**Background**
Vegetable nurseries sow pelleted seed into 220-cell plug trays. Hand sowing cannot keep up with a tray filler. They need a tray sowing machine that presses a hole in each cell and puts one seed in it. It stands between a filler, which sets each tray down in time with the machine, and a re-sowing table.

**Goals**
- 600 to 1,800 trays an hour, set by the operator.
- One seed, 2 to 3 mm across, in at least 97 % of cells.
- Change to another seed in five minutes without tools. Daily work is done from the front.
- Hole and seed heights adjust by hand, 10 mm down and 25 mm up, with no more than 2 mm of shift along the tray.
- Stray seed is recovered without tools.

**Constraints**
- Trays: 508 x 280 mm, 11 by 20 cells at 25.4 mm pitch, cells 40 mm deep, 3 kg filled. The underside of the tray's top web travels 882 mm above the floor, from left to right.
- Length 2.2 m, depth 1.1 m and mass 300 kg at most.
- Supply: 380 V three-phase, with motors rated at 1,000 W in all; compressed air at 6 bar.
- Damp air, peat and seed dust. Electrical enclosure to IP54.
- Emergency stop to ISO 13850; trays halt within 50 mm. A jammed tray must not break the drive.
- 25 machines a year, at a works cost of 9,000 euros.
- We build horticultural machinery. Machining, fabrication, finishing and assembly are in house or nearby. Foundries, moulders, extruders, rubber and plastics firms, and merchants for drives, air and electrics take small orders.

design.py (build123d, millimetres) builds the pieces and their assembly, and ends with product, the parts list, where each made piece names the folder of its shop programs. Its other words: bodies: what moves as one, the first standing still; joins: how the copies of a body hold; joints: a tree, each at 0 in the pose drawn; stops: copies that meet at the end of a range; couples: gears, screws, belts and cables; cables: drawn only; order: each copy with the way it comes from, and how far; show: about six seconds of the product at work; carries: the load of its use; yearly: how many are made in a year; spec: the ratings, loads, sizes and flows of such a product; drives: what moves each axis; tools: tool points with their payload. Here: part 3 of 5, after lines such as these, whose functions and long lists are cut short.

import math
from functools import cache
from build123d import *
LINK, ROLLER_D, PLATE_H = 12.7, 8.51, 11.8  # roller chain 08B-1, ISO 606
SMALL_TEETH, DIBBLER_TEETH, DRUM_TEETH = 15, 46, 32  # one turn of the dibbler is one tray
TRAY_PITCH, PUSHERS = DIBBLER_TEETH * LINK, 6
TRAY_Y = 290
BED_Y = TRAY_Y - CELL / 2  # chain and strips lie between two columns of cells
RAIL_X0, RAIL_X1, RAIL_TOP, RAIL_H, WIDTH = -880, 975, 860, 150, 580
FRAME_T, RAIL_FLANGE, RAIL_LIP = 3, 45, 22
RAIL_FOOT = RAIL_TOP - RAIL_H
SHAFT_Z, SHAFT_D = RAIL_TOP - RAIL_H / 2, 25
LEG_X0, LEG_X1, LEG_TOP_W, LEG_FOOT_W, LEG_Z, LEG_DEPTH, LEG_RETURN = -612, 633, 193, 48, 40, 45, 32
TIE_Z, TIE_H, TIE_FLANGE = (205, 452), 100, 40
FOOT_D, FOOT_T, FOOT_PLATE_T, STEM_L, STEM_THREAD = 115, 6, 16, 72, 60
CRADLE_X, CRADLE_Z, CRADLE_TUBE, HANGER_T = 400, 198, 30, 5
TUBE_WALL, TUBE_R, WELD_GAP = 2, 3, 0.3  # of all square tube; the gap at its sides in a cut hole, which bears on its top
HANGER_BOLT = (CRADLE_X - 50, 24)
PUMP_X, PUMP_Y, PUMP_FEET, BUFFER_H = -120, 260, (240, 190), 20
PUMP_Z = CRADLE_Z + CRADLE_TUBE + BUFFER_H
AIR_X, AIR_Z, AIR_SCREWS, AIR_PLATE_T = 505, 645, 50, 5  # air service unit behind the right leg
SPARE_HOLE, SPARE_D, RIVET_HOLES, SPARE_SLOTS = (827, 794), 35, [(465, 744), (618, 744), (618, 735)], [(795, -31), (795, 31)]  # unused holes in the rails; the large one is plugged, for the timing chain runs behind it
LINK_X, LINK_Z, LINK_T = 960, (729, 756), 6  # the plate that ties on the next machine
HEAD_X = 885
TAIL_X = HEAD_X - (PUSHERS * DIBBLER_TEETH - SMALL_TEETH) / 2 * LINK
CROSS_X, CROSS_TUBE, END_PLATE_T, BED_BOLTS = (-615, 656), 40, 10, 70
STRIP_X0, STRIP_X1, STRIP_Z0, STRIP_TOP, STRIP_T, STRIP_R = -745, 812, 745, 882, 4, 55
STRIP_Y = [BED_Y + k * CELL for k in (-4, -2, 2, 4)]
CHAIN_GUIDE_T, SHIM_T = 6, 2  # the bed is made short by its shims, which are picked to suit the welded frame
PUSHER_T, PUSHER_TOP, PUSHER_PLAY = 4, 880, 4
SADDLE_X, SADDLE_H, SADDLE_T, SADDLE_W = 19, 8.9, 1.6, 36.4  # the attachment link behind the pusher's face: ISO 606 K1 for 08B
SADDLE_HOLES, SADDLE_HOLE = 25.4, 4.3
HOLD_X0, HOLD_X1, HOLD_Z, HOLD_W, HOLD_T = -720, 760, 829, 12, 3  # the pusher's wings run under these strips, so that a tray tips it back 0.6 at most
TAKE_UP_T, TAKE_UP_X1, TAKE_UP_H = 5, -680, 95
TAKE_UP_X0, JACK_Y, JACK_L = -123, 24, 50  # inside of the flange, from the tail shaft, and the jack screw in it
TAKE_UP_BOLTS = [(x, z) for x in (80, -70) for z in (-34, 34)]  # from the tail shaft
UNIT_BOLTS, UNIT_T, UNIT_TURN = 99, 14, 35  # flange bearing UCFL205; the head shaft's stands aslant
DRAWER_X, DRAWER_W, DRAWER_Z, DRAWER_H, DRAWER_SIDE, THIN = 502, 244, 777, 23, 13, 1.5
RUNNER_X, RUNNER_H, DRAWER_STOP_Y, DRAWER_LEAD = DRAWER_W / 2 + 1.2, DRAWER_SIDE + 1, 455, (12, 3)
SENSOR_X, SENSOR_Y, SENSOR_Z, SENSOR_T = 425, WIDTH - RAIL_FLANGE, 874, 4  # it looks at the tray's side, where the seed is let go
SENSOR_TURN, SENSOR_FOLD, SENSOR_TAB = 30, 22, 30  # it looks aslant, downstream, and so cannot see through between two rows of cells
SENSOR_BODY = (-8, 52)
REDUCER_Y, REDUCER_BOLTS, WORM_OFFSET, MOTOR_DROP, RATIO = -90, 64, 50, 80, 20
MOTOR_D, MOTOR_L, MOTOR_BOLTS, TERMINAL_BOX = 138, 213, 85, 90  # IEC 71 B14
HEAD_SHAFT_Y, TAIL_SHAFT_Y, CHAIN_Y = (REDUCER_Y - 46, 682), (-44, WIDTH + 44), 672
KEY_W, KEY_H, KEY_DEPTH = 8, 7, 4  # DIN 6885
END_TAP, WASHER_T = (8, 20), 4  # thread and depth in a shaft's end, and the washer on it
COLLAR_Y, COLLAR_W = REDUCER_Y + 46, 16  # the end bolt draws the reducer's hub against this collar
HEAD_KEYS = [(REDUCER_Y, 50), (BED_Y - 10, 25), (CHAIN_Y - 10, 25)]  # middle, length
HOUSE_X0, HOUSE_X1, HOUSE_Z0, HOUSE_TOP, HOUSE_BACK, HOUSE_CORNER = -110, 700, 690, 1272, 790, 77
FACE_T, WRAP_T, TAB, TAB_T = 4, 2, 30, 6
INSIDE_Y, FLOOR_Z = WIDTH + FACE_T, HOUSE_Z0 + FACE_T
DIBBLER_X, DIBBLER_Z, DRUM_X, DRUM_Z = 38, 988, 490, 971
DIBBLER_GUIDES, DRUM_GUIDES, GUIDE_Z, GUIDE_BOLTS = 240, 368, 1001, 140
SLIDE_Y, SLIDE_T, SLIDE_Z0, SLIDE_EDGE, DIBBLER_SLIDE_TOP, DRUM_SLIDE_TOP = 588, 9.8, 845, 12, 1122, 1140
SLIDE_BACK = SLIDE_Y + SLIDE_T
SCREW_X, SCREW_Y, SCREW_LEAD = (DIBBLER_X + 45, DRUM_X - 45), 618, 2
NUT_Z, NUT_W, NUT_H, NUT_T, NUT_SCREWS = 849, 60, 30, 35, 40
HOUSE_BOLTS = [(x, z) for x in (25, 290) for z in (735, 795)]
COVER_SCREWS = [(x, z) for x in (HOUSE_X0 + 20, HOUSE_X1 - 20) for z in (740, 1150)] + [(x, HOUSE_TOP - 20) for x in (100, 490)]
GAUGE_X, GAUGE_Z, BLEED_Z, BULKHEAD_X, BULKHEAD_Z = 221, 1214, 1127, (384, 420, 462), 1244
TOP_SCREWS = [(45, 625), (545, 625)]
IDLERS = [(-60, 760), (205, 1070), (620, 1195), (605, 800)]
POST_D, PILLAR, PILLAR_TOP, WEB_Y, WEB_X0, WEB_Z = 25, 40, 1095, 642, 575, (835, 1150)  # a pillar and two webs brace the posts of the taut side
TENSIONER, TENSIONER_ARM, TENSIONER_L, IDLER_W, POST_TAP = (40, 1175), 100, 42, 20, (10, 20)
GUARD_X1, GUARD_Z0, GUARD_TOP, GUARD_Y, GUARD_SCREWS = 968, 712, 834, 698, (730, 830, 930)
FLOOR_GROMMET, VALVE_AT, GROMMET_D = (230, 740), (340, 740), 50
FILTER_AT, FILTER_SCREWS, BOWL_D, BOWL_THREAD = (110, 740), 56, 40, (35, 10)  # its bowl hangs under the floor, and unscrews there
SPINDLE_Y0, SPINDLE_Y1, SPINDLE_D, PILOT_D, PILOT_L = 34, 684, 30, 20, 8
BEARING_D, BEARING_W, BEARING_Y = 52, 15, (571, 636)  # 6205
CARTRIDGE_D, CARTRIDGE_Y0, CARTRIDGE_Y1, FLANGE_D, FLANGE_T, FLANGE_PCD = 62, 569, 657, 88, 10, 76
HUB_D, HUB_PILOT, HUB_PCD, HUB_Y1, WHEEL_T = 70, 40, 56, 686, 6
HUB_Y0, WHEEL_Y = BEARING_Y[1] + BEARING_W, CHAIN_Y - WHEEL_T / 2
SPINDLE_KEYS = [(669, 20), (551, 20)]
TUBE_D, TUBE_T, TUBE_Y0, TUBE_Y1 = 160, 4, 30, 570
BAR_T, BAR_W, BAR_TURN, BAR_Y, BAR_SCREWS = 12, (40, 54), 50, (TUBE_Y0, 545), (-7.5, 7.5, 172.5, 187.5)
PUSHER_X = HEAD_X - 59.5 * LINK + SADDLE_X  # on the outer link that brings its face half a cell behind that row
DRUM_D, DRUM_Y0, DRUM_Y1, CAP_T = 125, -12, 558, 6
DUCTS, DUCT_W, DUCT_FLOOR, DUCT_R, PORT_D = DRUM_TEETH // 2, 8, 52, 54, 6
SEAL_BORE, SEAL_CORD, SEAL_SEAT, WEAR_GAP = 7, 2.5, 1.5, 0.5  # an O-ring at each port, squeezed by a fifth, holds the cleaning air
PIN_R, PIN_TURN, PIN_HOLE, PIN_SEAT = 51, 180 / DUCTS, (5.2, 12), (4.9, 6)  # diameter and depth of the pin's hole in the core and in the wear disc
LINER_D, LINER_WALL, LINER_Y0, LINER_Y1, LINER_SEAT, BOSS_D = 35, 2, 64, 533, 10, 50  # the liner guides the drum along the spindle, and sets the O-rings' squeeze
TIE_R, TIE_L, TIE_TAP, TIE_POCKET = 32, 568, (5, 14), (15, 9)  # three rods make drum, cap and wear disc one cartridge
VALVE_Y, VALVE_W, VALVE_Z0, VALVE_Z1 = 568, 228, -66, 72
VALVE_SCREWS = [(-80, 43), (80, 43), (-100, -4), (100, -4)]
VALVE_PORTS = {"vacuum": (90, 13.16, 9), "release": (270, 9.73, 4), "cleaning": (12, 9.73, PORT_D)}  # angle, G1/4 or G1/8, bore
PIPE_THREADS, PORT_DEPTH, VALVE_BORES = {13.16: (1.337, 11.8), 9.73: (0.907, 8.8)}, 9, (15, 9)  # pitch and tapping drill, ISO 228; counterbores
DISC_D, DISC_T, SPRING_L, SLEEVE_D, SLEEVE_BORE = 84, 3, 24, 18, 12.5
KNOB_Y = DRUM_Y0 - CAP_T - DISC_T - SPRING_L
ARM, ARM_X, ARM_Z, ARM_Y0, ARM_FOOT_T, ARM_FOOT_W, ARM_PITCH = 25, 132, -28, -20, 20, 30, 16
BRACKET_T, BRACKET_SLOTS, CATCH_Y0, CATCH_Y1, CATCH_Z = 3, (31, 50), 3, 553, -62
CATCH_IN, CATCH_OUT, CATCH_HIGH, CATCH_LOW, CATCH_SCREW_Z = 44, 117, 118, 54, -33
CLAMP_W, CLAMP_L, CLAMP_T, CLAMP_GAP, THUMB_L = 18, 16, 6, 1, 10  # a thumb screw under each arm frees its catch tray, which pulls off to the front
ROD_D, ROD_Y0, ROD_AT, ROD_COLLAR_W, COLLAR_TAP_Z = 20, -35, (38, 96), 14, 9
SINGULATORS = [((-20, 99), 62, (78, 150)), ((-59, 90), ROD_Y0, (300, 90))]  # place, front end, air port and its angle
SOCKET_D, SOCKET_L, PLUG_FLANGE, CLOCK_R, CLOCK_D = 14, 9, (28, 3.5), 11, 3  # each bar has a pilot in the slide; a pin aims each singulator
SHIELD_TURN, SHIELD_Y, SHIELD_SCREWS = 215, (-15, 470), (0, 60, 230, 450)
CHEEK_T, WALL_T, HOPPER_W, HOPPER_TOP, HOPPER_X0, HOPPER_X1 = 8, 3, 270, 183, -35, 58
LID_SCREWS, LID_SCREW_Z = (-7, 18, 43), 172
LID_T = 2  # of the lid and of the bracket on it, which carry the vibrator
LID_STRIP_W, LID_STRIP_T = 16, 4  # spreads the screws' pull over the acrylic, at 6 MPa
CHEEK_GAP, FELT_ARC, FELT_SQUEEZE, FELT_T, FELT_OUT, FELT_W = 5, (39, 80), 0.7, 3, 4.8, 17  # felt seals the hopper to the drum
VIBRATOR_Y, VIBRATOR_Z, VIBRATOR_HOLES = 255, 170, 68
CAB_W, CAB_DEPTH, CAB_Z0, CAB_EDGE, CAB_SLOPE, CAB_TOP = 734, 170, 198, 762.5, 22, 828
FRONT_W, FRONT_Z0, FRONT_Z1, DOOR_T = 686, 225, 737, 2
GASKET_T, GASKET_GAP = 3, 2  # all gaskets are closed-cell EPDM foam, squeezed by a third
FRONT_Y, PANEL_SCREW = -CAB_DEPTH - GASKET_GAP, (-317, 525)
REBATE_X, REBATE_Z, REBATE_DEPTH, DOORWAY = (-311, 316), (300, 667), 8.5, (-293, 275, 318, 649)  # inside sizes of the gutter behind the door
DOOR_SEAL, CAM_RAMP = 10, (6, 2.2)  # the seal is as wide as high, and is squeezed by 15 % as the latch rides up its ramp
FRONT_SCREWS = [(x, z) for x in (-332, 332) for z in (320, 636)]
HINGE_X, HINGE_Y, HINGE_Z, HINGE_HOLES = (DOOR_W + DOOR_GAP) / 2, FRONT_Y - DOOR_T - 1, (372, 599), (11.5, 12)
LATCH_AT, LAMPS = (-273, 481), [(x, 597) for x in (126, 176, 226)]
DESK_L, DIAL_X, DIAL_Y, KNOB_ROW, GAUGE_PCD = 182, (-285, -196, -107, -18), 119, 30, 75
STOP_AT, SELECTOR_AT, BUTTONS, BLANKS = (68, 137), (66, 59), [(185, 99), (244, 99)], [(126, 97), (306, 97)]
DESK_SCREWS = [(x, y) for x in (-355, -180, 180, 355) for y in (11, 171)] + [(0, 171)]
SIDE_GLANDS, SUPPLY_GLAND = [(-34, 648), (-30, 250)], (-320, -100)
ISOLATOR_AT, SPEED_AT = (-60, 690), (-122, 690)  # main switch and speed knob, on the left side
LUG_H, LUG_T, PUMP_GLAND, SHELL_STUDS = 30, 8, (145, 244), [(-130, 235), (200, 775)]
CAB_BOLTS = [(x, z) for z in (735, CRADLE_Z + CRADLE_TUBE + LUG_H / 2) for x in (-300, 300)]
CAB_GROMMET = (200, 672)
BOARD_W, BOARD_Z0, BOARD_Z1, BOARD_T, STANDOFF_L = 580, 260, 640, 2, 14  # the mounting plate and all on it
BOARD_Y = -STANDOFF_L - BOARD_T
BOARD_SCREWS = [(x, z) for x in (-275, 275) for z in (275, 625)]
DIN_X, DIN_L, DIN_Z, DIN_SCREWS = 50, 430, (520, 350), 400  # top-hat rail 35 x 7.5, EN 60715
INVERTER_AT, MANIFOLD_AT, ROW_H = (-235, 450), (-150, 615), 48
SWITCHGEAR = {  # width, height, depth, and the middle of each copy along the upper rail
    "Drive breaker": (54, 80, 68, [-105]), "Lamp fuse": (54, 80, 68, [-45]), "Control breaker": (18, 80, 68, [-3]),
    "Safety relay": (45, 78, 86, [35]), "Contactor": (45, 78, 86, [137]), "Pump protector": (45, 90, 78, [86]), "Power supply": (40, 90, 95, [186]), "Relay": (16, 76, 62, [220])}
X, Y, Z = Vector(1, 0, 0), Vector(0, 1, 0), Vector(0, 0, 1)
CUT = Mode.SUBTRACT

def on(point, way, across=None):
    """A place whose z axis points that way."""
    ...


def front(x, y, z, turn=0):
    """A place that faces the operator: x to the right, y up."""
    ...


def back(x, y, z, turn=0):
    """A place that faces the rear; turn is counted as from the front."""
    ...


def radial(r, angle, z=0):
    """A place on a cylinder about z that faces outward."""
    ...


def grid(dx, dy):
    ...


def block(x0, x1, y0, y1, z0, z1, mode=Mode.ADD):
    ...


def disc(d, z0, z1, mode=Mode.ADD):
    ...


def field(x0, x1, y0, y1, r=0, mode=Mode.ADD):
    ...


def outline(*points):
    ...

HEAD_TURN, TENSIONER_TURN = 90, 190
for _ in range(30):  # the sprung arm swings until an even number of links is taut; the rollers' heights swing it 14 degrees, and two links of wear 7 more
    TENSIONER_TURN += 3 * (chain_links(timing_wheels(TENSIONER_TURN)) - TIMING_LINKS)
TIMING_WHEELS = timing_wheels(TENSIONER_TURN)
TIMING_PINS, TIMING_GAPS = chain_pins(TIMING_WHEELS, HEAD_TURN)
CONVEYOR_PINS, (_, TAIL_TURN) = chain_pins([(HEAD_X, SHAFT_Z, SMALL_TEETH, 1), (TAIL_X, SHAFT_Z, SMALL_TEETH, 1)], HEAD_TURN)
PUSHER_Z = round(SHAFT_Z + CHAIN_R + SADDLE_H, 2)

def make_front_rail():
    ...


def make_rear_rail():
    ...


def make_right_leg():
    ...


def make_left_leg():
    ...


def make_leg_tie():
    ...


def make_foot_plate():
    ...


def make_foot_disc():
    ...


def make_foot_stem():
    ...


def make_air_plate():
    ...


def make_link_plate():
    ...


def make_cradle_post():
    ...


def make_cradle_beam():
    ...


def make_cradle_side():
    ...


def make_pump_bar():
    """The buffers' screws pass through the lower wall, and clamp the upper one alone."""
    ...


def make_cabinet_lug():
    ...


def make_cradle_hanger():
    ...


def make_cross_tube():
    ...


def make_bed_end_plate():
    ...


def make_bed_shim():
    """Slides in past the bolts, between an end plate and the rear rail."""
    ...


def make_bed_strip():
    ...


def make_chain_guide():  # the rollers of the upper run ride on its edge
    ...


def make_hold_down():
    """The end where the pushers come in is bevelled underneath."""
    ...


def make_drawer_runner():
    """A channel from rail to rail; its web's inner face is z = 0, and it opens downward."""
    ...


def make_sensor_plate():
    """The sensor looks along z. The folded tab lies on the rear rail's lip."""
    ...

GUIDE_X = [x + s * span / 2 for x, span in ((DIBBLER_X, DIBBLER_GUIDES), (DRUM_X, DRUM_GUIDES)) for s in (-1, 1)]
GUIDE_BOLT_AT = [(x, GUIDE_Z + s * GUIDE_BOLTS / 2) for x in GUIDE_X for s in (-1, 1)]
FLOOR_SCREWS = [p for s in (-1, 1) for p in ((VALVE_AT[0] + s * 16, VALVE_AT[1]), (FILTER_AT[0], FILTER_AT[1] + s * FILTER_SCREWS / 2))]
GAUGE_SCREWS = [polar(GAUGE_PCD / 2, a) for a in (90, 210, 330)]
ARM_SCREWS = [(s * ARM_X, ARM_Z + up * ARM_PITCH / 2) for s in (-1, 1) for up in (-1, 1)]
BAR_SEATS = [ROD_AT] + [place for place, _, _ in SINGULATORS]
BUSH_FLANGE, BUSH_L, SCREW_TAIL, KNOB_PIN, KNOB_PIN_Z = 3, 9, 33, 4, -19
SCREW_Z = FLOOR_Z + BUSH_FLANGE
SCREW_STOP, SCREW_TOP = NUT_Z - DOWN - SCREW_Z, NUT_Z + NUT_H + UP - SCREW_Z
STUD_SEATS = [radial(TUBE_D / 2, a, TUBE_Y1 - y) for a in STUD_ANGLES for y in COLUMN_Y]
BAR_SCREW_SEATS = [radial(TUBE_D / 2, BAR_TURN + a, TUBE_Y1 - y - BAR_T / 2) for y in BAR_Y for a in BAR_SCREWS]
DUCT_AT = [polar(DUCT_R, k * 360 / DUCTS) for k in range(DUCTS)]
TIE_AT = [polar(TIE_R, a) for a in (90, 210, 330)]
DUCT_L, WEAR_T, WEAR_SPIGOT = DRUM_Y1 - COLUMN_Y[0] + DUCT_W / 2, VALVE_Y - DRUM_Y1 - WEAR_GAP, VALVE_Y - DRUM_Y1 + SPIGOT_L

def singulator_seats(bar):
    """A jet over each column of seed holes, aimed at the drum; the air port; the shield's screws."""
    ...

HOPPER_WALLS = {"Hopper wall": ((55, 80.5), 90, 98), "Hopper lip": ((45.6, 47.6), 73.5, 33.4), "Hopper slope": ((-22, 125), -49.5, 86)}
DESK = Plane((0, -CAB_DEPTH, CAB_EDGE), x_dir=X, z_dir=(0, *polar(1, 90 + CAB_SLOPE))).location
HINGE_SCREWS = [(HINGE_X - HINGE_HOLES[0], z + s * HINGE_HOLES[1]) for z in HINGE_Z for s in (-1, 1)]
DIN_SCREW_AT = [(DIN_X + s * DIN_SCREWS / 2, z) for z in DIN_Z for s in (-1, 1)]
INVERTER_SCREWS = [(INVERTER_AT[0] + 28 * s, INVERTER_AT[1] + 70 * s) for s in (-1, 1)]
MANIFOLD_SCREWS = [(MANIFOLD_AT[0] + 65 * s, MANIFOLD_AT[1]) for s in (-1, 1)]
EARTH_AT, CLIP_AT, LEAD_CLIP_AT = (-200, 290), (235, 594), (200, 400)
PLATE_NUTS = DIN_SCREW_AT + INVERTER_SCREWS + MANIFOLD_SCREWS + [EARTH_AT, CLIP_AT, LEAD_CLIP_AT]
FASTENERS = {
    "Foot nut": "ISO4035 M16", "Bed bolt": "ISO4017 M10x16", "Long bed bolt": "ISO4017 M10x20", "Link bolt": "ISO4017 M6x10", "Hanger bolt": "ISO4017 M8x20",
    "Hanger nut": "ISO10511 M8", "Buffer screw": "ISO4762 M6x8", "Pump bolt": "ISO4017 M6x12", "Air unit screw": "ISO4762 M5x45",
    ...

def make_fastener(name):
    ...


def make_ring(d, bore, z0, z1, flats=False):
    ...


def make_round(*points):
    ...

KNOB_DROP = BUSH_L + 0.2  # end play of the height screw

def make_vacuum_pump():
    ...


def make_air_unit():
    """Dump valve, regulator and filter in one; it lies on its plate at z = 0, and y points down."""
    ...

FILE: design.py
def make_vacuum_filter():
    """Its head stands on the floor at z = 0; the ports are outlet, inlet, and a branch of the inlet."""
    with BuildPart() as head:
        block(-30, 30, -34, 34, 0, 30)
        disc(BOWL_THREAD[0], -BOWL_THREAD[1], 0)
        with GridLocations(20, 0, 3, 1):
            disc(16, 30, 45)
        with GridLocations(0, FILTER_SCREWS, 1, 2):
            disc(4.5, 0, 30, CUT)
    return head.part


def make_filter_bowl():
    d, bore = BOWL_D, BOWL_THREAD[0]
    return make_round((0, -70), (d - 10, -70), (d, -62), (d, 0), (bore, 0), (bore, -61), (d - 12, -67), (0, -67))


def make_manifold():
    with BuildPart() as manifold:
        block(-72, 72, -12, 12, 0, 22)
        with GridLocations(20, 0, 6, 1):
            disc(12, 22, 36)
        with GridLocations(130, 0, 2, 1):
            disc(4.5, 0, 22, CUT)
    return manifold.part


# ================================================================ bought electrics and cabinet fittings
def make_din_rail():
    with BuildPart() as rail:
        block(-DIN_L / 2, DIN_L / 2, -13.5, 13.5, 0, 7.5)
        block(-DIN_L / 2, DIN_L / 2, -17.5, 17.5, 6.5, 7.5)
        block(-DIN_L / 2, DIN_L / 2, -12.5, 12.5, 1, 7.5, CUT)
        with GridLocations(DIN_SCREWS, 0, 2, 1):
            disc(4.5, 0, 1, CUT)
    return rail.part


def make_din_device(wide, high, deep, ways=0):
    """Clips on the rail, whose face is z = 0; a row of terminal screws above and below."""
    x, ways = wide / 2, ways or max(wide // 15, 1)
    with BuildPart() as device:
        block(-x, x, -high / 2, high / 2, -4, 0.72 * deep)
        block(-x, x, -high / 4, high / 4, 0, deep)
        block(-x, x, -17.55, 17.55, -1.05, 0, CUT)
        block(-x, x, -16.9, 16.9, -4, 0, CUT)
        with GridLocations(wide / ways, 0.76 * high, ways, 2):
            disc(min(7, wide / ways - 2), 0.72 * deep - 5, deep, CUT)
    return device.part


def make_inverter():
    with BuildPart() as inverter:
        block(-34, 34, -76, 76, 0, 1.5)
        block(-34, 34, -64, 64, 0, 118)
        block(-24, 24, 10, 50, 116, 118, CUT)
        with GridLocations(9, 0, 7, 1):
            block(-2.5, 2.5, -64, 64, 4, 34, CUT)
        with Locations((-28, -70), (28, 70)):
            disc(4.5, 0, 2, CUT)
    return inverter.part


def make_ring_terminal():
    with BuildPart() as lug:
        disc(8, 0, 0.8)
        block(-16, -3, -2.5, 2.5, 0, 0.8)
        block(-20, -8, -2.5, 2.5, 0, 5)
        disc(4.3, 0, 1, CUT)
    return lug.part


def make_cable_clip(d):
    with BuildPart() as clip:
        block(-10, 5, -5, 5, 0, 2)
        with Locations(on((-11, 0, d / 2 + 1.5), Y)):
            Cylinder(d / 2 + 1.3, 10)
            Cylinder(d / 2, 10, mode=CUT)
        disc(4.4, 0, 2, CUT)
    return clip.part


def make_slab(wide, high, z0, z1, r, barrel=0):
    """A rounded block; barrel: the length of an M22 barrel under it."""
    with BuildPart() as slab:
        with BuildSketch(Plane.XY.offset(z0)):
            RectangleRounded(wide, high, r)
        extrude(amount=z1 - z0)
        if barrel:
            disc(22, -barrel, z0)
    return slab.part


def make_blanking_plug():
    with BuildPart() as plug:
        add(make_round((0, -12), (22, -12), (22, 0), (29, 0), (28, 2.5), (0, 3)))
        block(-8, 8, -1, 1, 1.2, 3, CUT)
    return plug.part


def make_isolator_handle():
    with BuildPart() as handle:
        disc(44, 8, 13)
        add(make_slab(50, 12, 13, 32, 4))
        with Locations(on((17, 0, 22), Y)):  # for a padlock
            Cylinder(4, 12, mode=CUT)
    return handle.part


def make_door_seal():
    x0, x1, z0, z1 = DOORWAY
    with BuildPart() as seal:
        with BuildSketch():
            field(x0 - DOOR_SEAL, x1 + DOOR_SEAL, z0 - DOOR_SEAL, z1 + DOOR_SEAL, 10 + DOOR_SEAL)
            field(*DOORWAY, 10, CUT)
        extrude(amount=DOOR_SEAL)
        fillet(seal.edges().group_by(Axis.Z)[-1], 4)
    return seal.part


def make_latch_body():
    with BuildPart() as body:
        add(make_slab(44, 32, 0, 4, 3, 12))
        disc(12.1, -12, 4, CUT)
        disc(18.2, 1, 4, CUT)
    return body.part


def make_latch_insert():
    with BuildPart() as insert:
        disc(12, -12.2, 1.05)
        disc(18, 1.05, 4)
        block(-6, 6, -1, 1, 2, 4, CUT)
    return insert.part


def make_latch_cam():
    """The cam reaches toward -x and bears behind the rebate, with room for the paint. Its ramps draw the door in on the seal."""
    keeper = -DOOR_T - REBATE_DEPTH - THIN - 0.2
    with BuildPart() as cam:
        block(-35, 8, -8, 8, keeper - 3, keeper)
        with BuildSketch(Plane.YZ.offset(-35)):
            for s in (-1, 1):
                add(outline((s * 8, keeper - CAM_RAMP[1]), (s * 8, keeper), (s * (8 - CAM_RAMP[0]), keeper)))
        extrude(amount=25, mode=CUT)
    return cam.part


LEAF_COLLARS = [on((-HINGE_HOLES[0], DOOR_T + 1, s * HINGE_HOLES[1]), Y) for s in (-1, 1)]


def make_hinge_leaf(fixed):
    """The pin is z; the leaves lie behind the sheets. The fixed one is welded on, and the other has tapped collars."""
    side, y = (1 if fixed else -1), DOOR_T + 1
    with BuildPart() as leaf:
        block(side * 1, side * 20, y, y + 1.5, -20, 20)
        for z0, z1 in ((-20, -7), (7, 20)) if fixed else ((-6.9, 6.9),):
            disc(5.6, z0, z1)
            block(side * 1, side * 2.5, 0, y + 1, z0, z1)
        if fixed:
            disc(3, -20, 20)
        else:
            disc(3.08, -7, 7, CUT)
            with Locations(*LEAF_COLLARS):
                disc(8, 0, 4)
                disc(4, 0, 4, CUT)
    return leaf.part


# ================================================================ where each copy stands
FLIP = Rot(180, 0, 0)
AXES = [(DIBBLER_X, DIBBLER_Z, BAR_TURN), (DRUM_X, DRUM_Z, 0)]  # the rollers: x, z and the turn of their keys
FEET = [(x, y) for x in (LEG_X0 + LEG_FOOT_W / 2, LEG_X1 - LEG_FOOT_W / 2) for y in (LEG_DEPTH / 2, WIDTH - LEG_DEPTH / 2)]
CRADLE_AT, CRADLE_MID = CRADLE_X - CRADLE_TUBE / 2, CRADLE_Z + CRADLE_TUBE / 2
CRADLE_Y = (CRADLE_TUBE / 2, WIDTH - CRADLE_TUBE / 2)
HANGERS = [(s * HANGER_BOLT[0], y) for s in (-1, 1) for y in (HANGER_BOLT[1], WIDTH - HANGER_BOLT[1])]
BUFFERS = [(PUMP_X + x, PUMP_Y + y) for x, y in grid(*PUMP_FEET)]
BED_BOLT_AT = [(x, SHAFT_Z + s * BED_BOLTS / 2) for x in CROSS_X for s in (-1, 1)]
TAKE_UPS = [front(TAIL_X, 0, SHAFT_Z), back(TAIL_X, WIDTH, SHAFT_Z)]
UNITS = [(p * Pos(0, 0, TAKE_UP_T), TAKE_UP_T) for p in TAKE_UPS] + [(back(HEAD_X, WIDTH, SHAFT_Z, UNIT_TURN), FRAME_T)]  # with the wall behind each
HEAD_SHAFT, TAIL_SHAFT = back(HEAD_X, HEAD_SHAFT_Y[0], SHAFT_Z, HEAD_TURN), back(TAIL_X, TAIL_SHAFT_Y[0], SHAFT_Z, TAIL_TURN)
SPROCKETS = [front(HEAD_X, BED_Y, SHAFT_Z, HEAD_TURN), front(HEAD_X, CHAIN_Y, SHAFT_Z, HEAD_TURN), front(TAIL_X, BED_Y, SHAFT_Z, TAIL_TURN)]
REDUCER, MOTOR = front(HEAD_X, REDUCER_Y, SHAFT_Z), Pos(HEAD_X + WORM_OFFSET, REDUCER_Y, SHAFT_Z - MOTOR_DROP)
UPPER_X = [PUSHER_X + k * TRAY_PITCH for k in (-1, 0, 1)]
LOWER_X = [2 * HEAD_X + SMALL_TEETH * LINK / 2 - x - 3 * TRAY_PITCH for x in UPPER_X]
PUSHER_AT = [Location((x, BED_Y, SHAFT_Z), (0, flip, 0)) * Pos(0, 0, PUSHER_Z - SHAFT_Z) for run, flip in ((UPPER_X, 0), (LOWER_X, 180)) for x in run]
IDLER_AT = [(TIMING_WHEELS[k][0], TIMING_WHEELS[k][1], TIMING_GAPS[k]) for k in (1, 2, 5, 6, 7)]
SPINDLES = [back(x, SPINDLE_Y0, z, turn) for x, z, turn in AXES]
HUBS = [back(x, HUB_Y0, z, turn) for x, z, turn in AXES]
DIBBLER = front(DIBBLER_X, TUBE_Y1, DIBBLER_Z)
head = lambda y, dx=0, dz=0, facing=front: facing(DRUM_X + dx, y, DRUM_Z + dz)
timed = lambda gap, turn, teeth: turn + (gap - turn + 180 / teeth) % (360 / teeth) - 180 / teeth  # the tooth gap nearest the key
SHIELD_WAY = Vector(polar(1, SHIELD_TURN)[0], 0, polar(1, SHIELD_TURN)[1])
SHIELD = on(Vector(DRUM_X + BAR_SEATS[2][0], 0, DRUM_Z + BAR_SEATS[2][1]) + SHIELD_WAY * ROD_D / 2, SHIELD_WAY, Y.cross(SHIELD_WAY))
CHEEK_Y = (TRAY_Y - HOPPER_W / 2, TRAY_Y + HOPPER_W / 2 + CHEEK_T)
COLLARS = [head(y, *ROD_AT) * Rot(0, 0, 110) for y in (CHEEK_Y[0] - CHEEK_T, CHEEK_Y[1] + ROD_COLLAR_W)]
VIBRATOR = on((DRUM_X + HOPPER_X0, VIBRATOR_Y, DRUM_Z + VIBRATOR_Z), -X, Z)
BRACKET = Pos(DRUM_X + HOPPER_X0, VIBRATOR_Y, DRUM_Z + HOPPER_TOP + LID_T)
CATCH_SCREWS = [(s * (ARM_X - x), CATCH_SCREW_Z) for s in (-1, 1) for x in BRACKET_SLOTS]
WALLS = {name: Location((DRUM_X + x, TRAY_Y, DRUM_Z + z), (0, -heading, 0)) for name, ((x, z), heading, _) in HOPPER_WALLS.items()}
CLAMPS = [Pos(DRUM_X + s * ARM_X, CATCH_Y0 - BRACKET_T - CLAMP_L / 2, DRUM_Z + ARM_Z - ARM / 2) * FLIP for s in (-1, 1)]  # under each arm, facing down
BAR_PORTS = [head(SLIDE_Y, *bar[0]) * singulator_seats(bar)[1] for bar in SINGULATORS]
SUNK = (GASKET_GAP - GASKET_T) / 2  # a gasket is drawn at its free thickness
desk = lambda x, y, z=THIN: DESK * Pos(x, y, GASKET_GAP + z)
door = lambda x, z: front(x, FRONT_Y - DOOR_T, z)
ISOLATOR, SPEED = (on((-CAB_W / 2, y, z), -X) for y, z in (ISOLATOR_AT, SPEED_AT))
board = lambda x, z, off=0: front(x, BOARD_Y - off, z)
GAUGES = [desk(x, DIAL_Y) for x in DIAL_X] + [front(GAUGE_X, WIDTH, GAUGE_Z)]
POINTERS = [p * Pos(0, 0, 7) * Rot(0, 0, 30) for p in GAUGES]
GLANDS = {"Small gland": [on((CAB_W / 2, *SIDE_GLANDS[0]), X), back(PUMP_GLAND[0], 0, PUMP_GLAND[1])], "Large gland": [on((CAB_W / 2, *SIDE_GLANDS[1]), X)],
          "Supply gland": [Pos(*SUPPLY_GLAND, CAB_Z0) * FLIP]}
CLIP_STUDS = [back(262, FRONT_Y, z) for z in (575, 395)]
CLIPS, LEAD_CLIPS = [board(*CLIP_AT) * Rot(0, 0, -90), CLIP_STUDS[0] * Pos(0, 0, 1)], [board(*LEAD_CLIP_AT) * Rot(0, 0, -90), CLIP_STUDS[1] * Pos(0, 0, 1)]  # on the mounting plate, and on the door
EARTH_STUDS = {"desk": desk(150, 145, 0) * Rot(180, 0, 180), "front": back(-60, FRONT_Y, 268, 180), "door": back(200, FRONT_Y, 345, 180)}
EARTHS = {  # where each earth lead's terminal lies, on a stud of its own that is masked for painting
    **{name: p * Pos(0, 0, 1) for name, p in EARTH_STUDS.items()},
    **{name: front(x, -THIN, z, 180) for name, (x, z) in zip(("shell", "desk strap"), SHELL_STUDS)}, "plate": board(*EARTH_AT)}
SENSOR_OFF = SENSOR_FOLD * math.sin(math.radians(SENSOR_TURN)) + 2 * SENSOR_T * (1 - math.cos(math.radians(SENSOR_TURN)))  # from the rail's lip
SENSOR_AT = front(SENSOR_X, SENSOR_Y - SENSOR_OFF, SENSOR_Z) * Rot(0, SENSOR_TURN, 0)
AIR_UNIT = back(AIR_X, LEG_DEPTH + AIR_PLATE_T, AIR_Z)

AT = {
    # frame
    "Front rail": [front(0, FRAME_T, SHAFT_Z)], "Rear rail": [front(0, WIDTH, SHAFT_Z)],
    "Right leg": [front(LEG_X1, FRAME_T, LEG_Z), on((LEG_X0, WIDTH - FRAME_T, LEG_Z), Y, -X)],
    "Left leg": [front(LEG_X0, FRAME_T, LEG_Z), on((LEG_X1, WIDTH - FRAME_T, LEG_Z), Y, -X)],
    "Leg tie": [on((x, WIDTH / 2, z), way) for x, way in ((LEG_X0, X), (LEG_X1, -X)) for z in TIE_Z],
    "Foot plate": [Pos(x, y, LEG_Z - FOOT_PLATE_T) for x, y in FEET], "Foot disc": [Pos(x, y, 0) for x, y in FEET],
    "Foot stem": [Pos(x, y, 2) for x, y in FEET], "Foot nut": [Pos(x, y, LEG_Z - FOOT_PLATE_T) * FLIP for x, y in FEET],
    "Air plate": [back(AIR_X, LEG_DEPTH, AIR_Z)], "Air unit": [AIR_UNIT], "Air unit screw": [AIR_UNIT * Pos(s * AIR_SCREWS / 2, 0, 40) for s in (-1, 1)],
    "Link plate": [front(LINK_X, FRAME_T + LINK_T, LINK_Z[0])], "Link bolt": [front(LINK_X, 0, z) for z in LINK_Z],
    "Cradle post": [Pos(s * CRADLE_AT, y, CRADLE_Z) for s in (-1, 1) for y in CRADLE_Y],
    "Cradle beam": [on((CRADLE_TUBE - CRADLE_X, y, CRADLE_MID), X) for y in CRADLE_Y],
    "Cradle side": [back(s * CRADLE_AT, CRADLE_TUBE, CRADLE_MID) for s in (-1, 1)],
    "Pump bar": [back(PUMP_X + s * PUMP_FEET[0] / 2, CRADLE_TUBE, CRADLE_MID) for s in (-1, 1)],
    "Cradle hanger": [Pos(x, y, RAIL_FOOT - HANGER_T / 2) * Rot(180 * (y > TRAY_Y), 180 * (x < 0), 0) * Pos(0, 0, -HANGER_T / 2) for x, y in HANGERS],

    "Cabinet lug": [back(x, 0, z) for x, z in CAB_BOLTS[2:]],
    "Hanger bolt": [Pos(x, y, RAIL_FOOT - HANGER_T) * FLIP for x, y in HANGERS], "Hanger nut": [Pos(x, y, RAIL_FOOT + FRAME_T) for x, y in HANGERS],
    "Pump buffer": [Pos(x, y, PUMP_Z - BUFFER_H) for x, y in BUFFERS], "Buffer screw": [Pos(x, y, CRADLE_Z + CRADLE_TUBE - TUBE_WALL) * FLIP for x, y in BUFFERS],
    "Vacuum pump": [Pos(PUMP_X, PUMP_Y, PUMP_Z)], "Pump bolt": [Pos(x, y, PUMP_Z + 6) for x, y in BUFFERS],
    # bed and conveyor
    "Cross tube": [back(x, FRAME_T + END_PLATE_T, SHAFT_Z) for x in CROSS_X],
    "Bed end plate": [back(x, y, SHAFT_Z) for y in (FRAME_T, WIDTH - FRAME_T - SHIM_T - END_PLATE_T) for x in CROSS_X],
    "Bed shim": [back(x, WIDTH - FRAME_T - SHIM_T, SHAFT_Z) for x in CROSS_X],
    "Hold down": [Pos(0, y + s * (STRIP_T + HOLD_W) / 2, HOLD_Z) for y, s in zip(STRIP_Y[1:3], (1, -1))],
    "Drawer runner": [on((DRAWER_X + s * RUNNER_X, (WIDTH - SHIM_T) / 2, DRAWER_Z + RUNNER_H / 2), X * s, Z) for s in (-1, 1)],
    "Bed strip": [front(0, y + STRIP_T / 2, SHAFT_Z) for y in STRIP_Y], "Chain guide": [front(0, BED_Y + CHAIN_GUIDE_T / 2, SHAFT_Z)],
    "Sensor plate": [SENSOR_AT], "Tray sensor": [SENSOR_AT], "Sensor nut": [SENSOR_AT * Pos(0, 0, SENSOR_T), SENSOR_AT * FLIP],
    "Bed bolt": [front(x, 0, z) for x, z in BED_BOLT_AT] + [back(x, WIDTH, z) for x, z in BED_BOLT_AT[:2]],
    "Long bed bolt": [back(x, INSIDE_Y, z) for x, z in BED_BOLT_AT[2:]],
    "Take up plate": TAKE_UPS, "Take up bolt": [p * Pos(x, y, TAKE_UP_T) for p in TAKE_UPS for x, y in TAKE_UP_BOLTS],
    "Take up washer": [p * Pos(x, y, -FRAME_T) * FLIP for p in TAKE_UPS for x, y in TAKE_UP_BOLTS],
    "Take up nut": [p * Pos(x, y, -FRAME_T - 1.6) * FLIP for p in TAKE_UPS for x, y in TAKE_UP_BOLTS],
    "Jack screw": [on((RAIL_X0 - JACK_L, y, SHAFT_Z), -X) for y in (JACK_Y, WIDTH - JACK_Y)],
    "Jack nut": [on((TAIL_X + TAKE_UP_X0 - out, y, SHAFT_Z), way) for y in (JACK_Y, WIDTH - JACK_Y) for out, way in ((TAKE_UP_T, -X), (0, X))],
    "Bearing unit": [p for p, _ in UNITS], "Bearing unit ring": [p for p, _ in UNITS],
    "Ring screw": [p * radial(SHAFT_D / 2 + 6, a, 31.5) for p, _ in UNITS for a in (30, 150)],
    "Shaft collar": [back(HEAD_X, COLLAR_Y, SHAFT_Z)], "Shaft collar screw": [back(HEAD_X, COLLAR_Y, SHAFT_Z) * radial(SHAFT_D / 2 + 8, 0, COLLAR_W / 2)],
    "Bearing washer": [p * Pos(s * UNIT_BOLTS / 2, 0, UNIT_T) for p, _ in UNITS for s in (-1, 1)],
    "Bearing bolt": [p * Pos(s * UNIT_BOLTS / 2, 0, UNIT_T + 2.5) for p, _ in UNITS for s in (-1, 1)],
    "Bearing nut": [p * Pos(s * UNIT_BOLTS / 2, 0, -wall) * FLIP for p, wall in UNITS for s in (-1, 1)],
    "Head shaft": [HEAD_SHAFT], "Tail shaft": [TAIL_SHAFT], "Sprocket": SPROCKETS,
    "Reducer key": [HEAD_SHAFT * Pos(SHAFT_D / 2 - KEY_DEPTH, 0, HEAD_KEYS[0][0] - HEAD_SHAFT_Y[0])],
    "Sprocket key": [p * Pos(SHAFT_D / 2 - KEY_DEPTH, 0, 10) for p in SPROCKETS],
    "Key screw": [p * radial(SHAFT_D / 2 + KEY_H - KEY_DEPTH + 6, 0, 14) for p in SPROCKETS], "Shaft screw": [p * radial(SHAFT_D / 2 + 10, 90, 14) for p in SPROCKETS],
    "Reducer case": [REDUCER], "Reducer face": [REDUCER], "Reducer seal": [REDUCER], "Reducer wheel": [REDUCER * Rot(0, 0, HEAD_TURN)],
    "Reducer cap": [MOTOR * Pos(0, 0, MOTOR_DROP + 60)], "Motor housing": [MOTOR], "Motor cowl": [MOTOR], "Motor rotor": [MOTOR],
    "Motor gland": [MOTOR * on((3 - TERMINAL_BOX / 2, -88, z), -X) for z in (-57, -99)],
    "Motor lid screw": [MOTOR * front(x, -112, z - 76) for x, z in grid(TERMINAL_BOX - 14, TERMINAL_BOX - 8)],
    "Cowl screw": [MOTOR * radial(MOTOR_D / 2 - 0.04, a, 47 - MOTOR_L) for a in (90, 270)],
    "Reducer bolt": [back(HEAD_X + x, FRAME_T, SHAFT_Z + z) for x, z in grid(REDUCER_BOLTS, REDUCER_BOLTS)],
    "End washer": [front(HEAD_X, HEAD_SHAFT_Y[0], SHAFT_Z)] + [back(x, HUB_Y1, z) for x, z, _ in AXES],
    "Shaft end bolt": [front(HEAD_X, HEAD_SHAFT_Y[0] - WASHER_T, SHAFT_Z)] + [back(x, HUB_Y1 + WASHER_T, z) for x, z, _ in AXES],
    "Conveyor chain": [front(0, BED_Y, 0)], "Pusher": PUSHER_AT, "Attachment link": [p * Pos(-SADDLE_X, 0, 0) for p in PUSHER_AT],
    "Pusher screw": [p * Pos(-SADDLE_X, s * SADDLE_HOLES / 2, PUSHER_T) for p in PUSHER_AT for s in (-1, 1)],
    "Pusher nut": [p * Pos(-SADDLE_X, s * SADDLE_HOLES / 2, -SADDLE_T) * FLIP for p in PUSHER_AT for s in (-1, 1)],
    "Drawer": [Pos(DRAWER_X, 0, DRAWER_Z)], "Drawer knob": [front(DRAWER_X, 0, DRAWER_Z + 12)], "Drawer screw": [back(DRAWER_X, THIN, DRAWER_Z + 12)],
    "Drawer stop": [Pos(DRAWER_X, DRAWER_STOP_Y, DRAWER_Z) * FLIP], "Drawer stop nut": [Pos(DRAWER_X, DRAWER_STOP_Y, DRAWER_Z + THIN)],
    # drive housing
    "Housing face": [front(0, INSIDE_Y, 0)], "Housing wrap": [Pos(0, INSIDE_Y, HOUSE_TOP - WRAP_T)], "Housing floor": [Pos(0, 0, HOUSE_Z0)],
    "Cover tab": [front(x, HOUSE_BACK, z, turn) for (x, z), turn in zip(COVER_SCREWS, (0, 0, 180, 180, -90, -90))],
    "Housing cover": [front(0, HOUSE_BACK + THIN, 0)], "Cover screw": [back(x, HOUSE_BACK + THIN, z) for x, z in COVER_SCREWS],
    "Housing bolt": [back(x, INSIDE_Y, z) for x, z in HOUSE_BOLTS], "Housing nut": [front(x, WIDTH - FRAME_T, z) for x, z in HOUSE_BOLTS],
    "Chain guard": [front(0, GUARD_Y, 0)], "Guard screw": [back(x, WIDTH + THIN, GUARD_TOP + 10) for x in GUARD_SCREWS],
    "Guard nut": [front(x, WIDTH - FRAME_T, GUARD_TOP + 10) for x in GUARD_SCREWS], "Blind grommet": [front(SPARE_HOLE[0], WIDTH - FRAME_T, SPARE_HOLE[1])],
    "Top screw": [Pos(x, y, HOUSE_TOP) for x, y in TOP_SCREWS], "Top nut": [Pos(x, y, HOUSE_TOP - WRAP_T) * FLIP for x, y in TOP_SCREWS],
    "Idler pillar": [Pos(IDLERS[1][0], INSIDE_Y + PILLAR / 2, FLOOR_Z)], "Upper post web": [front(0, WEB_Y + FACE_T, 0)], "Lower post web": [front(0, WEB_Y + FACE_T, 0)],
    "Idler post": [back(x, INSIDE_Y, z) for x, z in IDLERS], "Tensioner post": [back(TENSIONER[0], INSIDE_Y, TENSIONER[1])],
    "Tensioner": [back(TENSIONER[0], CHAIN_Y - IDLER_W / 2 - TENSIONER_L, TENSIONER[1], TENSIONER_TURN)],
    "Tensioner bolt": [back(TENSIONER[0], CHAIN_Y - IDLER_W / 2, TENSIONER[1])],
    "Idler sprocket": [back(x, CHAIN_Y, z, turn) for x, z, turn in IDLER_AT], "Idler bearing": [back(x, CHAIN_Y, z) for x, z, _ in IDLER_AT],
    "Idler bolt": [back(x, CHAIN_Y + IDLER_W / 2, z) for x, z, _ in IDLER_AT], "Timing chain": [front(0, CHAIN_Y, 0)],
    "Slide guide": [back(x, INSIDE_Y, GUIDE_Z, 180 * (k % 2)) for k, x in enumerate(GUIDE_X)], "Guide bolt": [front(x, WIDTH, z) for x, z in GUIDE_BOLT_AT],
    "Dibbler slide": [front(DIBBLER_X, SLIDE_BACK, DIBBLER_Z)], "Drum slide": [head(SLIDE_BACK)],
    "Height nut": [Pos(x, SCREW_Y, NUT_Z) for x in SCREW_X],
    "Height nut screw": [back(x + s * NUT_SCREWS / 2, SLIDE_BACK + NUT_T, NUT_Z + NUT_H / 2) for x in SCREW_X for s in (-1, 1)],
    "Height screw": [Pos(x, SCREW_Y, SCREW_Z) for x in SCREW_X], "Screw bush": [Pos(x, SCREW_Y, SCREW_Z) for x in SCREW_X],
    "Stop washer": [Pos(x, SCREW_Y, SCREW_Z + SCREW_TOP) for x in SCREW_X], "Stop bolt": [Pos(x, SCREW_Y, SCREW_Z + SCREW_TOP + WASHER_T) for x in SCREW_X],
    "Height knob": [Pos(x, SCREW_Y, SCREW_Z - KNOB_DROP) * FLIP for x in SCREW_X], "Knob pin": [on((x, SCREW_Y, SCREW_Z + KNOB_PIN_Z), X) for x in SCREW_X],
    "Floor grommet": [Pos(*FLOOR_GROMMET, FLOOR_Z)], "Release valve": [Pos(*VALVE_AT, FLOOR_Z)],
    "Vacuum filter": [Pos(*FILTER_AT, FLOOR_Z)], "Filter bowl": [Pos(*FILTER_AT, FLOOR_Z)], "Valve screw": [Pos(x, y, FLOOR_Z + 30) for x, y in FLOOR_SCREWS],
    "Bulkhead": [front(x, WIDTH, BULKHEAD_Z) for x in BULKHEAD_X], "Bulkhead nut": [back(x, INSIDE_Y, BULKHEAD_Z) for x in BULKHEAD_X],
    "Vacuum regulator": [front(GAUGE_X, INSIDE_Y, BLEED_Z, 45)],
    # spindles
    "Spindle": SPINDLES, "Bearing housing": [back(x, CARTRIDGE_Y0, z) for x, z, _ in AXES],
    "Flange screw": [back(x, SLIDE_BACK + FLANGE_T, z) * Pos(*polar(FLANGE_PCD / 2, a)) for x, z, _ in AXES for a in range(0, 360, 60)],
    "Bearing inner": [back(x, y, z) for x, z, _ in AXES for y in BEARING_Y], "Bearing outer": [back(x, y, z) for x, z, _ in AXES for y in BEARING_Y],
    "Bearing spacer": [back(x, BEARING_Y[0] + BEARING_W, z) for x, z, _ in AXES], "Circlip": [back(x, HUB_Y0 + 0.05, z) for x, z, _ in AXES],
    "Spindle key": [p * Pos(d / 2 - KEY_DEPTH, 0, y - SPINDLE_Y0) for p in SPINDLES for (y, _), d in zip(SPINDLE_KEYS, (SHAFT_D, SPINDLE_D))],
    "Wheel hub": HUBS, "Dibbler wheel": [back(DIBBLER_X, WHEEL_Y, DIBBLER_Z, timed(TIMING_GAPS[3], BAR_TURN, DIBBLER_TEETH))],
    "Drum wheel": [back(DRUM_X, WHEEL_Y, DRUM_Z, timed(TIMING_GAPS[4], 0, DRUM_TEETH))],
    "Wheel washer": [p * Pos(*polar(HUB_PCD / 2, a), WHEEL_Y + WHEEL_T - HUB_Y0) for p in HUBS for a in (0, 120, 240)],
    "Wheel bolt": [p * Pos(*polar(HUB_PCD / 2, a), WHEEL_Y + WHEEL_T + 1.6 - HUB_Y0) for p in HUBS for a in (0, 120, 240)],
    # dibbler
    "Dibbler tube": [DIBBLER], "Dibbler stud": [DIBBLER * p for p in STUD_SEATS], "Cross bar screw": [DIBBLER * p for p in BAR_SCREW_SEATS],
    "Front cross bar": [front(DIBBLER_X, BAR_Y[0] + BAR_T, DIBBLER_Z, BAR_TURN)], "Rear cross bar": [front(DIBBLER_X, BAR_Y[1] + BAR_T, DIBBLER_Z, BAR_TURN)],
    "Dibbler washer": [front(DIBBLER_X, TUBE_Y0, DIBBLER_Z)], "Dibbler bolt": [front(DIBBLER_X, TUBE_Y0 - 6, DIBBLER_Z)],
    # sowing head
    "Valve plate": [head(SLIDE_Y)], "Valve plate screw": [head(VALVE_Y + VALVE_BORES[1], *p) for p in VALVE_SCREWS],
    "Vacuum fitting": [head(SLIDE_Y, *polar(DUCT_R, VALVE_PORTS["vacuum"][0]), back)],
    "Air fitting": [head(SLIDE_Y, *polar(DUCT_R, VALVE_PORTS[port][0]), back) for port in ("release", "cleaning")],
    "Wear disc": [head(VALVE_Y)], "Drive pin": [head(VALVE_Y - WEAR_T + PIN_SEAT[1], *polar(PIN_R, PIN_TURN))], "Seed drum": [head(DRUM_Y1)], "Drum cap": [head(DRUM_Y0)],
    "Drum core": [head(DRUM_Y1)], "Port seal": [head(DRUM_Y1 + (WEAR_GAP + SEAL_SEAT) / 2, *p) for p in DUCT_AT], "Drum liner": [head(LINER_Y1)],
    "Tie rod": [head(DRUM_Y0 - CAP_T + 0.5, *p) for p in TIE_AT], "Tie washer": [head(DRUM_Y0 - CAP_T + TIE_POCKET[1], *p) for p in TIE_AT],
    "Tie nut": [head(DRUM_Y0 - CAP_T + TIE_POCKET[1] - 1, *p) for p in TIE_AT],
    "Pressure disc": [head(DRUM_Y0 - CAP_T)], "Drum spring": [head(KNOB_Y + SPRING_L)], "Knob sleeve": [head(SPINDLE_Y0)], "Drum knob": [head(KNOB_Y)],
    "Support arm": [head(SLIDE_Y - ARM_FOOT_T, s * ARM_X, ARM_Z) for s in (-1, 1)], "Arm foot": [head(SLIDE_Y, s * ARM_X, ARM_Z) for s in (-1, 1)],
    "Arm bracket": [head(y - BRACKET_T * (s < 0), s * ARM_X, ARM_Z) * Rot(0, 90 - 90 * s, 0) for s in (-1, 1) for y in (CATCH_Y0, CATCH_Y1 + BRACKET_T)],
    "Arm screw": [head(SLIDE_BACK, *p, back) for p in ARM_SCREWS], "Tray clamp": [p * Pos(0, 0, CLAMP_GAP) for p in CLAMPS],
    "Thumb screw": [p * Pos(0, 0, THUMB_L) for p in CLAMPS] + [COLLARS[0] * radial(ROD_D / 2 + THUMB_L, 0, COLLAR_TAP_Z)],
    "Left catch tray": [Pos(DRUM_X, 0, DRUM_Z + CATCH_Z)], "Right catch tray": [Pos(DRUM_X, 0, DRUM_Z + CATCH_Z)],
    "Tray screw": [head(y, *p, facing) for p in CATCH_SCREWS for y, facing in ((CATCH_Y0 - BRACKET_T, front), (CATCH_Y1 + BRACKET_T, back))],
    "Tray nut": [head(y, *p, facing) for p in CATCH_SCREWS for y, facing in ((CATCH_Y0 + THIN, back), (CATCH_Y1 - THIN, front))],
    "Hopper rod": [head(SLIDE_Y, *ROD_AT)], "First singulator": [head(SLIDE_Y, *BAR_SEATS[1])], "Second singulator": [head(SLIDE_Y, *BAR_SEATS[2])],
    "Rear plug": [head(SLIDE_Y, *p, back) for p in BAR_SEATS[1:]], "Clock pin": [head(SLIDE_Y - PLUG_FLANGE[1], x, z - CLOCK_R, back) for x, z in BAR_SEATS[1:]],
    "Bar washer": [head(SLIDE_BACK, *p, back) for p in BAR_SEATS], "Bar screw": [head(SLIDE_BACK + WASHER_T, *p, back) for p in BAR_SEATS],
    "Nose plug": [head(SINGULATORS[0][1] + 4, *BAR_SEATS[1])], "End plug": [head(SINGULATORS[1][1] + 4, *BAR_SEATS[2])],
    "Bar fitting": BAR_PORTS[:1], "Air elbow": [Location(BAR_PORTS[1].position, (0, 0, 185))],
    "Blast shield": [SHIELD], "Shield screw": [SHIELD * Pos(0, y, THIN) for y in SHIELD_SCREWS],
    "Hopper cheek": [head(y) for y in CHEEK_Y], "Hopper lid": [Pos(DRUM_X, TRAY_Y, DRUM_Z + HOPPER_TOP)],
    **{name: [p] for name, p in WALLS.items()}, "Lip felt": [WALLS["Hopper lip"] * Pos(0, 0, -FELT_T)], "Cheek felt": [head(y) for y in CHEEK_Y],
    "Lid screw": [head(y, x, LID_SCREW_Z, facing) for y, facing in ((CHEEK_Y[0] - CHEEK_T - LID_T, front), (CHEEK_Y[1] + LID_T, back)) for x in LID_SCREWS],
    "Lid strip": [head(y, 0, LID_SCREW_Z) for y in (CHEEK_Y[0] + LID_STRIP_T, CHEEK_Y[1] - CHEEK_T)],
    "Throttle": [VIBRATOR * on((0, 21, 33), Y)],
    "Vibrator": [VIBRATOR], "Vibrator screw": [VIBRATOR * Pos(s * VIBRATOR_HOLES / 2, 0, -LID_T) * FLIP for s in (-1, 1)], "Vibrator bracket": [BRACKET],
    "Bracket screw": [BRACKET * Pos(15, y, LID_T) for y in (5, 65)], "Bracket nut": [BRACKET * Pos(15, y, -LID_T) * FLIP for y in (5, 65)],
    "Rod collar": COLLARS, "Collar screw": [COLLARS[1] * radial(ROD_D / 2 + 5, 0, COLLAR_TAP_Z)],
    # cabinet
    "Cabinet shell": [front(0, 0, 0)], "Cabinet frame": [front(0, THIN - CAB_DEPTH, 0)], "Control desk": [desk(0, 0, 0)], "Desk gasket": [DESK * Pos(0, 0, SUNK)],
    "Cabinet front": [front(0, FRONT_Y, 0)], "Cabinet door": [front(0, FRONT_Y, 0)], "Front gasket": [front(0, -CAB_DEPTH - SUNK, 0)],
    "Door rebate": [front(0, FRONT_Y + REBATE_DEPTH + THIN, 0)], "Door seal": [front(0, FRONT_Y + REBATE_DEPTH, 0)], "Panel screw": [door(*PANEL_SCREW)],
    "Isolator": [ISOLATOR], "Isolator plate": [ISOLATOR], "Isolator handle": [ISOLATOR * Rot(0, 0, 90)], "Speed control": [SPEED], "Speed knob": [SPEED],
    "Cabinet bolt": [front(x, -THIN, z) for x, z in CAB_BOLTS], "Cabinet nut": [back(x, FRAME_T, z) for x, z in CAB_BOLTS[:2]],
    "Desk screw": [desk(*p) for p in DESK_SCREWS], "Desk nut": [DESK * Pos(*p, -THIN) * FLIP for p in DESK_SCREWS],
    "Front screw": [door(*p) for p in FRONT_SCREWS], "Front nut": [back(x, THIN - CAB_DEPTH, z) for x, z in FRONT_SCREWS],
    "Fixed leaf": [Pos(HINGE_X, HINGE_Y, z) for z in HINGE_Z], "Moving leaf": [Pos(HINGE_X, HINGE_Y, z) for z in HINGE_Z],
    "Hinge screw": [door(*p) for p in HINGE_SCREWS], "Clip stud": CLIP_STUDS, "Clip nut": [p * Pos(0, 0, 3) for p in CLIP_STUDS],
    "Latch body": [door(*LATCH_AT)], "Latch insert": [door(*LATCH_AT)], "Latch cam": [door(*LATCH_AT)], "Phase lamp": [door(*p) for p in LAMPS],
    "Gauge": GAUGES[:4], "Gauge dial": GAUGES[:4], "Gauge pointer": POINTERS[:4], "Vacuum gauge": GAUGES[4:], "Vacuum gauge dial": GAUGES[4:], "Vacuum gauge pointer": POINTERS[4:],
    "Gauge screw": [p * Pos(x, y, 1.5) for p in GAUGES for x, y in GAUGE_SCREWS], "Gauge nut": [p * Pos(x, y, -THIN) * FLIP for p in GAUGES[:4] for x, y in GAUGE_SCREWS],
    "Regulator": [desk(x, KNOB_ROW, 0) for x in DIAL_X], "Regulator nut": [desk(x, KNOB_ROW) for x in DIAL_X] + [front(GAUGE_X, WIDTH, BLEED_Z)],
    "Stop body": [desk(*STOP_AT)], "Stop head": [desk(*STOP_AT)], "Stop contacts": [desk(*STOP_AT)],
    "Selector body": [desk(*SELECTOR_AT)], "Selector handle": [desk(*SELECTOR_AT) * Rot(0, 0, 35)], "Selector contacts": [desk(*SELECTOR_AT)],
    "Button body": [desk(*p) for p in BUTTONS], "Button contacts": [desk(*p) for p in BUTTONS],
    "Start key": [desk(x, y - 15) for x, y in BUTTONS], "Halt key": [desk(x, y + 15) for x, y in BUTTONS], "Blanking plug": [desk(*p) for p in BLANKS],
    "Panel nut": [desk(*p, 0) * FLIP for p in (STOP_AT, SELECTOR_AT, *BUTTONS, *BLANKS)] + [back(x, FRONT_Y, z) for x, z in (LATCH_AT, *LAMPS)]
                 + [p * Pos(0, 0, -THIN) * FLIP for p in (ISOLATOR, SPEED)],
    **GLANDS, **{f"{name} nut": [p * Pos(0, 0, -THIN) * FLIP for p in places] for name, places in GLANDS.items()},
    "Cabinet grommet": [back(CAB_GROMMET[0], 0, CAB_GROMMET[1])],
    "Plate standoff": [front(x, 0, z) for x, z in BOARD_SCREWS], "Mounting plate": [front(0, -STANDOFF_L, 0)], "Plate screw": [board(*p) for p in BOARD_SCREWS],
    "Din rail": [board(DIN_X, z) for z in DIN_Z], "Inverter": [board(*INVERTER_AT)], "Manifold": [board(*MANIFOLD_AT)],
    "Earth terminal": list(EARTHS.values()), "Earth washer": [p * Pos(0, 0, 0.8) for p in EARTHS.values()], "Cable clip": CLIPS, "Lead clip": LEAD_CLIPS,
    "Earth stud": list(EARTH_STUDS.values()), "Earth shim": list(EARTH_STUDS.values()), "Shell stud": [front(x, 0, z) for x, z in SHELL_STUDS],
    "Earth nut": [p * Pos(0, 0, 1.7) for name, p in EARTHS.items() if name != "plate"], "Plate nut": [back(x, -STANDOFF_L, z) for x, z in PLATE_NUTS],
    "Rail screw": [board(*p, 1) for p in DIN_SCREW_AT] + [board(*p, 1.5) for p in INVERTER_SCREWS] + [board(*EARTH_AT, 1.7), board(*CLIP_AT, 2), board(*LEAD_CLIP_AT, 2)],
    "Manifold screw": [board(*p, 22) for p in MANIFOLD_SCREWS], "Terminal row": [board(DIN_X, DIN_Z[1], 7.5)],
    **{name: [board(x, DIN_Z[0], 7.5) for x in along] for name, (_, _, _, along) in SWITCHGEAR.items()},
}


def copies(name, piece=None):
    piece = piece or make_fastener(FASTENERS[name])
    return [place * piece for place in AT[name]]


if __name__ == "__main__":
    assembly = Compound(children=[
        *copies("Front rail", make_front_rail()),  # Front rail
        *copies("Rear rail", make_rear_rail()),  # Rear rail
        *copies("Right leg", make_right_leg()),  # Right leg
        *copies("Left leg", make_left_leg()),  # Left leg
        *copies("Leg tie", make_leg_tie()),  # Leg tie
        *copies("Foot plate", make_foot_plate()),  # Foot plate
        *copies("Foot disc", make_foot_disc()),  # Foot disc
        *copies("Foot stem", make_foot_stem()),  # Foot stem
        *copies("Foot nut"),  # Foot nut
        *copies("Air plate", make_air_plate()),  # Air plate
        *copies("Air unit", make_air_unit()),  # Air unit
        *copies("Air unit screw"),  # Air unit screw
        *copies("Link plate", make_link_plate()),  # Link plate
        *copies("Link bolt"),  # Link bolt
        *copies("Cradle post", make_cradle_post()),  # Cradle post
        *copies("Cradle beam", make_cradle_beam()),  # Cradle beam
        *copies("Cradle side", make_cradle_side()),  # Cradle side
        *copies("Pump bar", make_pump_bar()),  # Pump bar

        *copies("Cradle hanger", make_cradle_hanger()),  # Cradle hanger
        *copies("Cabinet lug", make_cabinet_lug()),  # Cabinet lug
        *copies("Hanger bolt"),  # Hanger bolt
        *copies("Hanger nut"),  # Hanger nut
        *copies("Pump buffer", make_ring(25, 6, 0, BUFFER_H)),  # Pump buffer
        *copies("Buffer screw"),  # Buffer screw
        *copies("Vacuum pump", make_vacuum_pump()),  # Vacuum pump
        *copies("Pump bolt"),  # Pump bolt
        *copies("Cross tube", make_cross_tube()),  # Cross tube
        *copies("Bed end plate", make_bed_end_plate()),  # Bed end plate
        *copies("Bed shim", make_bed_shim()),  # Bed shim
        *copies("Bed strip", make_bed_strip()),  # Bed strip
        *copies("Chain guide", make_chain_guide()),  # Chain guide
        *copies("Hold down", make_hold_down()),  # Hold down
        *copies("Drawer runner", make_drawer_runner()),  # Drawer runner
        *copies("Sensor plate", make_sensor_plate()),  # Sensor plate
        *copies("Tray sensor", make_round((0, SENSOR_BODY[0]), (18, SENSOR_BODY[0]), (18, SENSOR_BODY[1]), (0, SENSOR_BODY[1]))),  # Tray sensor
        *copies("Sensor nut", make_ring(24, 18, 0, 4, flats=True)),  # Sensor nut
        *copies("Bed bolt"),  # Bed bolt
        *copies("Long bed bolt"),  # Long bed bolt
